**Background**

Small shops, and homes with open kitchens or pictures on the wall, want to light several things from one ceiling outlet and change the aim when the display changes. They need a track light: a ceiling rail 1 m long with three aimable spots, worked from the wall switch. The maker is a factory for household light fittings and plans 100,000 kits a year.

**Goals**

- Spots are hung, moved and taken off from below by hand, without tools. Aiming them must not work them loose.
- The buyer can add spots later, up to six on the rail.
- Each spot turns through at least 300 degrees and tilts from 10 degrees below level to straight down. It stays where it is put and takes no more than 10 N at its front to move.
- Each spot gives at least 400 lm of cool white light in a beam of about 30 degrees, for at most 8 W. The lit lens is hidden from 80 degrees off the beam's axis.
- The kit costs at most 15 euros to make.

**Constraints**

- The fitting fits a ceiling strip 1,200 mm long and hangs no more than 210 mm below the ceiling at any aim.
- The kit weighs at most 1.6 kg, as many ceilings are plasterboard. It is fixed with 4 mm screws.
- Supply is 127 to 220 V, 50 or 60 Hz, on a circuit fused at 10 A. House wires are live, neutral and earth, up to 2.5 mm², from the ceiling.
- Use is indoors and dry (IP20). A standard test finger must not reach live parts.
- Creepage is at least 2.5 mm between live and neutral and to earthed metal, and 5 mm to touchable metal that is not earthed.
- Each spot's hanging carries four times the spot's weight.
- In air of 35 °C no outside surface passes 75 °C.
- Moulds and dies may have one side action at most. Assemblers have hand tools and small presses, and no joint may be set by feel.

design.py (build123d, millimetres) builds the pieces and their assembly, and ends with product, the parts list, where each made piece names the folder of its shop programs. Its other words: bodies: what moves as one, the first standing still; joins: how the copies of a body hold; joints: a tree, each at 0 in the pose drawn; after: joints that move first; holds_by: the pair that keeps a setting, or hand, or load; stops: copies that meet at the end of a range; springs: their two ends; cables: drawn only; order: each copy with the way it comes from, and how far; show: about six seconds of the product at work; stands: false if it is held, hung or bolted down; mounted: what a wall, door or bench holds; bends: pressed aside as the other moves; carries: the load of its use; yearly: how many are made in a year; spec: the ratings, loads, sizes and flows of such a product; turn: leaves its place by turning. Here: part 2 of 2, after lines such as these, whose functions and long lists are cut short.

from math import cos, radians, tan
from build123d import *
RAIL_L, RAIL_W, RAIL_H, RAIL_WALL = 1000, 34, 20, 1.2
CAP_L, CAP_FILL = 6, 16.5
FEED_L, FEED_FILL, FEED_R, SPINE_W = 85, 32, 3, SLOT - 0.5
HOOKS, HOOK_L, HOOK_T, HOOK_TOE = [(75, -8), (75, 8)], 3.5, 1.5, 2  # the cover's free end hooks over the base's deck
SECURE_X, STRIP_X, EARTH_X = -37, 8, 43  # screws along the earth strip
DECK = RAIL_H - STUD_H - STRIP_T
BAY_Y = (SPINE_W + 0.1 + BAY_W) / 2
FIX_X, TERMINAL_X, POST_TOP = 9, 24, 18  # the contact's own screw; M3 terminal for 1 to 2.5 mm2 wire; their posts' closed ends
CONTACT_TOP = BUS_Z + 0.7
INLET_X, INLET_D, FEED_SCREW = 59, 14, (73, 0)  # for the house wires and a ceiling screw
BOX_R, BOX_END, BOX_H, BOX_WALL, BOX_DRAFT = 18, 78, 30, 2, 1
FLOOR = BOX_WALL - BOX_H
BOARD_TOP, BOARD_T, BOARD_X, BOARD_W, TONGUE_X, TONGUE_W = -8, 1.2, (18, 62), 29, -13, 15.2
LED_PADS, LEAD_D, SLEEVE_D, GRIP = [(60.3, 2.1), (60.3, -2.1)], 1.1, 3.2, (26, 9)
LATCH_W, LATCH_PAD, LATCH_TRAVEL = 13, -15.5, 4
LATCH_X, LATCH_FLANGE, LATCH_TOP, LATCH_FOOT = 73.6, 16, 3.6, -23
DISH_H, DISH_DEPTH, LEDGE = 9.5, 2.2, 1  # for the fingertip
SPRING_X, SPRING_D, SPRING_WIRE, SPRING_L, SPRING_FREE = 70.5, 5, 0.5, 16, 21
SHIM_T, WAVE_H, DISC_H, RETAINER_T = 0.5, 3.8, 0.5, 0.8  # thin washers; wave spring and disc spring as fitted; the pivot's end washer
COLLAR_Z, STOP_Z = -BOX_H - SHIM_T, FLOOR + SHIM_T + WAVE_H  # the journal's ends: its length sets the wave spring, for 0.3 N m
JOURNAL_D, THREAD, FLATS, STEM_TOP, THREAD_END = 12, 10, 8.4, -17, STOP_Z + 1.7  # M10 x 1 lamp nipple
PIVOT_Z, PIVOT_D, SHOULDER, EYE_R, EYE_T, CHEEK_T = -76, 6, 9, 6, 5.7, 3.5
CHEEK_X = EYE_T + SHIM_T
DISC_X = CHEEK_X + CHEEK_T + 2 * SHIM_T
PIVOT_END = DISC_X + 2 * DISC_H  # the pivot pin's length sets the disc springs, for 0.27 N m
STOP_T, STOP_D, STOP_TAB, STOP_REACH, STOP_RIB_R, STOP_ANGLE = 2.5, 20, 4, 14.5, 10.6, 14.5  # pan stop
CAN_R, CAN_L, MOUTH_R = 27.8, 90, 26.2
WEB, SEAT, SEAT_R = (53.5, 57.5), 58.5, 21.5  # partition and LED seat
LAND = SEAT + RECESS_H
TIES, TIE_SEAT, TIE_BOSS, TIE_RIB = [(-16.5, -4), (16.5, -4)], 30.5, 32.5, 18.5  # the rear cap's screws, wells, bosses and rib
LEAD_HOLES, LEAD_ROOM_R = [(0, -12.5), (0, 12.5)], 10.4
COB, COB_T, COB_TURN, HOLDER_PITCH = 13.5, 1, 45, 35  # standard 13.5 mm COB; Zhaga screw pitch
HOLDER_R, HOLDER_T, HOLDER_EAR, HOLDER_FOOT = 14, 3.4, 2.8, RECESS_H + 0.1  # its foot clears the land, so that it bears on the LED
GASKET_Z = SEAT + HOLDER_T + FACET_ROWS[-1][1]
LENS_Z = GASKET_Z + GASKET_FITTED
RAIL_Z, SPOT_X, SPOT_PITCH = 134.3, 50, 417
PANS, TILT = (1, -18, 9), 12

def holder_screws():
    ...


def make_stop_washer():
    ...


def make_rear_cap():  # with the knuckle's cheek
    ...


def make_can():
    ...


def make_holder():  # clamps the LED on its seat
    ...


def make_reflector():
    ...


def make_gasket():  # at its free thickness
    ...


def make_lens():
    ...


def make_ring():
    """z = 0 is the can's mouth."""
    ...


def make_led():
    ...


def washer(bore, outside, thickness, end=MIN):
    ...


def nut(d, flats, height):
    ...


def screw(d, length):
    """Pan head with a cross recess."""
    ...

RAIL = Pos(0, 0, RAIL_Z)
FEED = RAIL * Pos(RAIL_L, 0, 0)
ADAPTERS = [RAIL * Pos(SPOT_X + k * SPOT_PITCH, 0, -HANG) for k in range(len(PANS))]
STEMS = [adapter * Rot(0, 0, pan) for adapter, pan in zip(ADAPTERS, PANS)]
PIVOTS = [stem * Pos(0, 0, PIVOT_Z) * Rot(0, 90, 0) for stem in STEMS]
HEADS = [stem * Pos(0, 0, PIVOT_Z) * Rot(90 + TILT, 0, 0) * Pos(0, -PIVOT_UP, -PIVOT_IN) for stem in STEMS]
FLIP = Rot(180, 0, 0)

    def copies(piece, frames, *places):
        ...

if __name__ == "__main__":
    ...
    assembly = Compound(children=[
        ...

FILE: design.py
        *copies(washer(12.2, 20, SHIM_T), STEMS, Pos(0, 0, COLLAR_Z), Pos(0, 0, FLOOR)),  # Pan friction washer
        *copies(washer(13, 18, WAVE_H), STEMS, Pos(0, 0, STOP_Z - WAVE_H)),  # Pan wave washer
        *copies(make_stop_washer(), STEMS, Pos(0, 0, STOP_Z)),  # Stop washer
        *copies(nut(THREAD, 14, 3), STEMS, Pos(0, 0, STOP_Z + STOP_T)),  # Stem nut

        *copies(washer(6.2, 12, SHIM_T), PIVOTS, Pos(0, 0, EYE_T), Pos(0, 0, CHEEK_X + CHEEK_T)),  # Tilt friction washer
        *copies(washer(6.1, 12, SHIM_T), PIVOTS, Pos(0, 0, DISC_X - SHIM_T)),  # Tilt thrust washer
        *copies(washer(6.2, 12.5, DISC_H), PIVOTS, Pos(0, 0, DISC_X), Pos(0, 0, DISC_X + DISC_H)),  # Tilt disc spring
        *copies(washer(3.2, 9, RETAINER_T), PIVOTS, Pos(0, 0, PIVOT_END)),  # Pivot washer
        *copies(screw(3, 8), PIVOTS, Pos(0, 0, PIVOT_END + RETAINER_T)),  # Pivot screw
        *copies(make_rear_cap(), HEADS),  # Rear cap
        *copies(screw(3, 8), HEADS, *[Pos(x, y, TIE_SEAT) * FLIP for x, y in TIES]),  # Cap screw
        *copies(make_can(), HEADS),  # Can
        *copies(make_led(), HEADS, Pos(0, 0, SEAT)),  # LED
        *copies(make_holder(), HEADS, Pos(0, 0, SEAT)),  # COB holder
        *copies(screw(3, 8), HEADS, *[Pos(p.X, p.Y, SEAT + HOLDER_EAR) for p in holder_screws()]),  # Holder screw
        *copies(make_reflector(), HEADS, Pos(0, 0, SEAT + HOLDER_T)),  # Reflector
        *copies(make_gasket(), HEADS, Pos(0, 0, GASKET_Z)),  # Lens gasket
        *copies(make_lens(), HEADS, Pos(0, 0, LENS_Z)),  # Lens
        *copies(make_ring(), HEADS, Pos(0, 0, CAN_L)),  # Anti-glare ring
    ])


def point(frame, *at):
    return list((frame * Pos(*at)).position)


def way(frame, *along):
    return list(Vector(point(frame, *along)) - frame.position)


def of(spot, piece, count=1):
    """The copies of a piece that belong to spot 1, 2 or 3."""
    return [f"{piece}-{(spot - 1) * count + k + 1}" for k in range(count)]


def made(folder, material, finish, **more):
    return {"folder": folder, "material": material, "finish": finish, **more}


def put(names, frame, along, travel):
    return {"put": names, "from": way(frame, *along), "travel": travel}


def spot_order(n, adapter, stem, head):
    up, down, left, right = (0, 0, 1), (0, 0, -1), (-1, 0, 0), (1, 0, 0)
    (inner, outer), (below, above) = of(n, "Tilt friction washer", 2), of(n, "Pan friction washer", 2)
    stack = [outer, *of(n, "Tilt thrust washer"), *of(n, "Tilt disc spring", 2), *of(n, "Pivot washer"), *of(n, "Pivot screw")]
    knuckle = [{"put": of(n, "Stem")}, *[put([name], stem, right, 30) for name in (inner, *of(n, "Rear cap"), *stack)]]
    lamp = [{"put": of(n, "Can")}, {"group": f"knuckle {n}", "steps": knuckle}, put([f"@knuckle {n}"], head, down, 30),
            put(of(n, "Cap screw", 2), head, down, 70),
            *[put(of(n, *piece), head, up, 45) for piece in (("LED",), ("COB holder",), ("Holder screw", 2), ("Reflector",), ("Lens gasket",), ("Lens",), ("Anti-glare ring",))],
            put([below], adapter, up, 20)]
    lid = [{"put": of(n, "Adapter lid")}, put(of(n, "Driver board"), adapter, down, 10), put(of(n, "Contact blade", 2), adapter, up, 25),
           *[put(of(n, piece), adapter, down, 15) for piece in ("Pin guard", "Board screw")], put(of(n, "Friction pad", 2), adapter, up, 1.5)]
    spot = [{"put": of(n, "Adapter box")}, {"group": f"lamp {n}", "steps": lamp}, put([f"@lamp {n}"], adapter, down, 20), put([above], adapter, up, 35),
            *[put(of(n, piece), adapter, up, 35) for piece in ("Pan wave washer", "Stop washer", "Stem nut", "Latch spring", "Latch")],
            {"group": f"lid {n}", "steps": lid}, put([f"@lid {n}"], adapter, up, 20), put(of(n, "Lid screw", 4), adapter, up, 20)]
    return [{"group": f"spot {n}", "steps": spot}, put([f"@spot {n}"], adapter, left, point(adapter)[0] + BOX_END + 5)]


def led_cables(n, adapter, stem, head):
    """Two leads from the driver to the LED's pads, and their glass-silicone sleeve, a second insulation past the mains side and through both joints."""
    box, neck, can = (f"adapter {n}", adapter), (f"stem {n}", stem), (f"head {n}", head)
    sleeved = [(box, (LED_PADS[0][0], 0, BOARD_TOP - 7), (0, 0, -1)), (box, (52, GRIP[1] + 2, FLOOR + 2), (-1, 0, 0)), (box, (*GRIP, FLOOR + 2), (-1, 0, 0)),
               (box, (15, 3, STEM_TOP - 1), (-1, -0.5, 1)), (box, (5, 0, STEM_TOP + 3), (-1, 0, 0)),
               (neck, (0, 0, STEM_TOP - 2), (0, 0, -1)), (neck, (0, 0, PIVOT_Z), (0, 0, -1)),
               (can, (0, TIES[0][1], TIE_RIB - 2.5), (0, -1, 0)), (can, (0, -11, TIE_RIB + 6), (0, 0, 1)), (can, (0, 0, WEB[0] - 12), (0, 0, 1))]

    def cable(d, finish, stations):
        return {"d": d, "finish": finish, "through": [[body, point(frame, *at), way(frame, *along)] for (body, frame), at, along in stations]}

    def lead(pad, side, hole, colour):
        return cable(LEAD_D, f"{colour} plastic", [(box, (*pad, BOARD_TOP - BOARD_T), (0, 0, -1)), *sleeved, (can, (*hole, WEB[0] - 2), (0, 0, 1)),
                                                   (can, (*hole, LAND), (0, 0, 1)), (can, (0, 8 * side, SEAT + COB_T + 0.3), (0, -side, 0))])

    return [*map(lead, LED_PADS, (-1, 1), LEAD_HOLES, ("red", "black")), cable(SLEEVE_D, "white rubber", sleeved)]


def house_wire(y, end, colour):
    """From the ceiling through the feed's inlet to a terminal screw."""
    stations = ((INLET_X, y, RAIL_H), [0, 0, -1]), ((INLET_X - 10, 2.5 * y, min(end[2], DECK - 3)), [-1, 0, 0]), (end, [-1, 0, 0])
    return {"d": 2.8, "finish": f"{colour} plastic", "through": [["rail", point(FEED, *at), along] for at, along in stations]}


def bought(name, material, finish, **more):
    return {"bought": name, "material": material, "finish": finish, **more}


WHITE, PAINT, PLASTIC = "white plastic", "white paint", "PC-ABS V0"
SPOTS = list(zip((1, 2, 3), ADAPTERS, STEMS, HEADS))
GAP = SPOT_PITCH - BOX_R - BOX_END - LEDGE + 0.2  # from a latch's ledge to the next box
RUNS = [CAP_FILL + SPINE_W / 2 - SPOT_X, GAP], [-GAP, GAP], [-GAP, RAIL_L - FEED_FILL - SPINE_W / 2 - SPOT_X - 2 * SPOT_PITCH]
PAN_STOPS, UNLOCKED = (90 - STOP_ANGLE, STOP_ANGLE - 270), 92  # the tab meets the rib; the post's corners meet the slot
product = {
    "name": "LED track light",
    "yearly": 100000,
    "pieces": {
        "Rail": made("rail", "aluminium 6063-T6", PAINT),
        "Liner": made("liner", "PVC", "grey plastic"),
        "Conductor": made("conductor", "copper", "copper"),
        "End cap": made("end_cap", PLASTIC, WHITE),
        "Feed base": made("feed_base", "PBT-GF30 V0", WHITE),
        "Feed cover": made("feed_cover", PLASTIC, WHITE),
        # contacts and blades are of spring-hard strip
        "Feed contact": made("feed_contact", "phosphor bronze", "tin", flexible=True),
        "Earth strip": made("earth_strip", "galvanised steel DX51D", "zinc steel"),
        "Adapter box": made("box", PLASTIC, WHITE),
        "Adapter lid": made("lid", "PBT-GF30 V0", WHITE),
        "Contact blade": made("blade", "phosphor bronze", "tin", flexible=True),
        "Driver board": made("driver", "FR4", "green plastic"),
        "Pin guard": made("guard", "PBT-GF30 V0", WHITE),
        "Latch": made("latch", PLASTIC, WHITE),
        "Latch spring": made("spring", "spring steel", "steel"),
        # the stem's alloy is Zamak 5
        "Stem": made("stem", "zinc", PAINT, threads=[{"male": True, "d": THREAD, "pitch": 1, "from": [0, 0, STEM_TOP], "to": [0, 0, THREAD_END]}]),
        "Stop washer": made("stop_washer", "galvanised steel DX51D", "zinc steel"),
        "Rear cap": made("rear_cap", "aluminium A380", PAINT),
        "Can": made("can", "aluminium A380", PAINT),
        "COB holder": made("holder", "PBT-GF30 V0", WHITE),
        "Reflector": made("reflector", "PC-ABS", "chrome"),  # vacuum metallised with aluminium
        "Lens gasket": made("gasket", "foam", "dark grey rubber"),  # silicone foam
        "Lens": made("lens", "acrylic", "clear"),
        "Anti-glare ring": made("ring", "PC", "#2c2c2e plastic"),
        "LED": bought("COB LED 13.5 x 13.5, 18 V 300 mA 5.4 W, 6500 K, on thermal paste", "aluminium", "#f6c08a plastic", grams=0.6),
        "Earth lock washer": bought("serrated lock washer DIN 6798 A 3.2", "spring steel", "zinc steel"),
        "Terminal washer": bought("square sprung wire-clamp washer M3, 7 x 7 x 0.6", "spring steel", "zinc steel"),
        "Friction pad": bought("self-adhesive domed rubber bumper 5 x 2, 60 Shore A", "rubber", "white rubber"),
        "Pan friction washer": bought("nylon washer 12.2 x 20 x 0.5", "PA6", WHITE),
        "Pan wave washer": bought("multi-turn wave spring 13 x 18 with flat ends, 5.7 free, 90 N at 3.8", "spring steel", "steel", grams=1.5),
        "Stem nut": bought("lamp nut M10x1, 14 across flats x 3", "mild steel S235", "zinc steel",
                           threads=[{"male": False, "d": THREAD, "pitch": 1, "from": [0, 0, 0], "to": [0, 0, 3]}]),
        "Tilt friction washer": bought("nylon washer 6.2 x 12 x 0.5", "PA6", WHITE),
        "Tilt thrust washer": bought("shim washer DIN 988 6 x 12 x 0.5", "mild steel S235", "steel"),
        "Tilt disc spring": bought("disc spring DIN 2093 C 12.5, 0.8 free, 145 N at 0.5", "spring steel", "blackened steel"),  # two in series, drawn flat
        "Pivot washer": bought("wide washer ISO 7093 3.2 x 9 x 0.8", "mild steel S235", "zinc steel"),
        **{name: bought("thread-forming screw DIN 7500 C M3x8", "bolt steel 23MnB4", "zinc steel",
                        threads=[{"male": True, "d": 3, "pitch": -0.5, "from": [0, 0, 0], "to": [0, 0, -8]}]) for name in ("Pivot screw", "Cap screw", "Holder screw")},
        **{name: {"bought": part} for name, part in {
            "Earth stud": "STANDOFF M3x4", "Terminal insert": "INSERT M3x4", "Terminal screw": "ISO7045 M3x8", "Earth screw": "ISO7045 M3x6",
            "Strip screw": "ISO7045 M3x6", "Securing screw": "ISO7045 M3x6", "Cover screw": "ISO7045 M3x8",
            "Contact screw": "TAPPING 2.9x9.5", "Lid screw": "TAPPING 2.9x9.5", "Board screw": "TAPPING 2.9x9.5"}.items()}},
    "bodies": {"rail": ["Rail-1"], **{f"{body} {n}": [name for piece, count in pieces.items() for name in of(n, piece, count)] for n, *_ in SPOTS for body, pieces in {
        "adapter": {"Adapter box": 1, "Adapter lid": 1, "Lid screw": 4, "Friction pad": 2, "Contact blade": 2, "Driver board": 1, "Pin guard": 1, "Board screw": 1,
                    "Latch spring": 1},
        "latch": {"Latch": 1},
        "stem": {"Stem": 1, "Pan friction washer": 2, "Pan wave washer": 1, "Stop washer": 1, "Stem nut": 1,
                 "Tilt friction washer": 2, "Tilt thrust washer": 1, "Tilt disc spring": 2, "Pivot washer": 1, "Pivot screw": 1},
        "head": {"Rear cap": 1, "Cap screw": 2, "Can": 1, "LED": 1, "COB holder": 1, "Holder screw": 2, "Reflector": 1, "Lens gasket": 1, "Lens": 1,
                 "Anti-glare ring": 1}}.items()}},
    "joins": [["End cap-1", "Rail-1", "snap"], ["Earth stud-1", "Rail-1", "press"],  # the stud's head is clinched
              *[[insert, "Feed base-1", "press"] for insert in of(1, "Terminal insert", 2)],  # knurled and set hot
              *[[blade, f"{host}-{n}", how] for n, *_ in SPOTS for blade in of(n, "Contact blade", 2) for host, how in (("Adapter lid", "press"), ("Driver board", "solder"))],
              *[[pad, f"Adapter lid-{n}", "glue"] for n, *_ in SPOTS for pad in of(n, "Friction pad", 2)],
              *[[f"Anti-glare ring-{n}", f"Can-{n}", "snap"] for n, *_ in SPOTS]],

    "joints": [joint for (n, adapter, stem, head), pan in zip(SPOTS, PANS) for joint in (
        # Only the turn needs the latch pulled, and at its end the spot comes down out of the slot. With its latch up,
        # spot 3 stops at the feed's nose; each spot runs as far as its neighbour at rest
        {"name": f"lock {n}", "type": "turn-slide", "on": "rail", "moves": f"adapter {n}", "at": point(adapter), "axis": [1, 0, 0], "about": [0, 0, 1],
         "range": {"slide": RUNS[n - 1], "turn": [0, UNLOCKED]}, "after": {f"release {n}": LATCH_TRAVEL}, "holds_by": [of(n, "Friction pad", 2)[0], "Rail-1"]},
        {"name": f"release {n}", "type": "slide", "on": f"adapter {n}", "moves": f"latch {n}", "at": point(adapter, LATCH_X, 0, 0), "axis": [0, 0, -1],
         "range": [0, LATCH_TRAVEL]},
        {"name": f"pan {n}", "type": "hinge", "on": f"adapter {n}", "moves": f"stem {n}", "at": point(adapter, 0, 0, -BOX_H), "axis": [0, 0, 1],
         "range": [PAN_STOPS[1] - pan, PAN_STOPS[0] - pan], "holds_by": [of(n, "Pan friction washer", 2)[1], f"Adapter box-{n}"]},
        {"name": f"tilt {n}", "type": "hinge", "on": f"stem {n}", "moves": f"head {n}", "at": point(stem, 0, 0, PIVOT_Z), "axis": way(stem, 1, 0, 0),
         "range": [-TILT, 90 - TILT], "holds_by": [of(n, "Tilt friction washer", 2)[1], f"Rear cap-{n}"]})],
    "stops": [stop for (n, *_), pan in zip(SPOTS, PANS) for stop in (
        {"joint": f"lock {n}.turn", "at": UNLOCKED, "between": [f"Adapter lid-{n}", "Rail-1"]},
        {"joint": f"release {n}", "at": 0, "between": [f"Latch-{n}", f"Adapter lid-{n}"]},
        {"joint": f"release {n}", "at": LATCH_TRAVEL, "between": [f"Latch-{n}", f"Adapter box-{n}"]},
        *[{"joint": f"pan {n}", "at": end - pan, "between": [f"Stop washer-{n}", f"Adapter box-{n}"]} for end in PAN_STOPS],
        {"joint": f"tilt {n}", "at": -TILT, "between": [f"Can-{n}", f"Stem-{n}"]},
        {"joint": f"tilt {n}", "at": 90 - TILT, "between": [f"Rear cap-{n}", f"Stem-{n}"]})],
    "bends": [[blade, f"Conductor-{k}"] for n, *_ in SPOTS for k, blade in enumerate(of(n, "Contact blade", 2), 1)],
    "springs": [{"copy": f"Latch spring-{n}", "from": [f"adapter {n}", point(adapter, SPRING_X, 0, FLOOR)],
                 "to": [f"latch {n}", point(adapter, SPRING_X, 0, FLOOR + SPRING_L)]} for n, adapter, *_ in SPOTS],
    "cables": [house_wire(4, (TERMINAL_X + 3, BAY_Y, CONTACT_TOP - 1.4), "brown"), house_wire(-4, (TERMINAL_X + 3, -BAY_Y, CONTACT_TOP - 1.4), "blue"),
               house_wire(0, (EARTH_X + 3, 0, DECK - 1.5), "green"), *[cable for spot in SPOTS for cable in led_cables(*spot)]],
    # A user twists each spot in from below with its latch pulled; here they slide in from the rail's open end
    "order": [{"put": ["Rail-1"]}, put(["Earth stud-1"], RAIL, (0, 0, 1), 10),
              {"group": "feed", "steps": [{"put": ["Feed base-1"]}, put(["Earth strip-1"], FEED, (0, 0, 1), 10),
                                          *[put([name], FEED, (0, 0, -1), 20) for name in ("Strip screw-1", "Terminal washer-3", "Earth lock washer-1", "Earth screw-1")],
                                          *[put(of(1, piece, 2), FEED, (0, 0, -1), 15) for piece in ("Terminal insert", "Feed contact", "Contact screw", "Terminal washer", "Terminal screw")]]},
              put(["@feed"], FEED, (1, 0, 0), 45),
              *[put([name], FEED, (0, 0, -1), 25) for name in ("Earth lock washer-2", "Securing screw-1")],
              {"put": ["Feed cover-1"], "path": [[HOOK_TOE + 0.2, 0, 0], [0, 0, -25]]}, put(["Cover screw-1"], FEED, (0, 0, -1), 25),
              *[put(of(1, piece, 2), RAIL, (-1, 0, 0), RAIL_L) for piece in ("Liner", "Conductor")],
              *[step for spot in reversed(SPOTS) for step in spot_order(*spot)], put(["End cap-1"], RAIL, (-1, 0, 0), 45)],
    "show": [{"light": True, "seconds": 1},
             {"move": {"tilt 1": 45, "pan 1": -50, "tilt 2": 90 - TILT, "tilt 3": 35, "pan 3": 55}, "seconds": 2},
             {"move": {"tilt 1": 20, "pan 1": 60, "tilt 2": 30, "pan 2": -160, "tilt 3": 60, "pan 3": -70}, "seconds": 2},
             {"move": {f"{joint} {n}": 0 for n, *_ in SPOTS for joint in ("pan", "tilt")}, "seconds": 1.5}],
    "carries": [{"on": [f"Rear cap-{n}"], "newtons": 12} for n, *_ in SPOTS],  # four times a spot's weight, through its knuckle
    "stands": False,
    "mounted": ["Rail-1"],  # by the installer's two screws
    # The rail is earthed; stems and heads carry only the driver's isolated 18 V. The supply may be 127 to 220 V
    "spec": {"volts": 220, "watts": 21, "ip": 20, "size": [CAP_L + RAIL_L + FEED_L, None, None]},
}
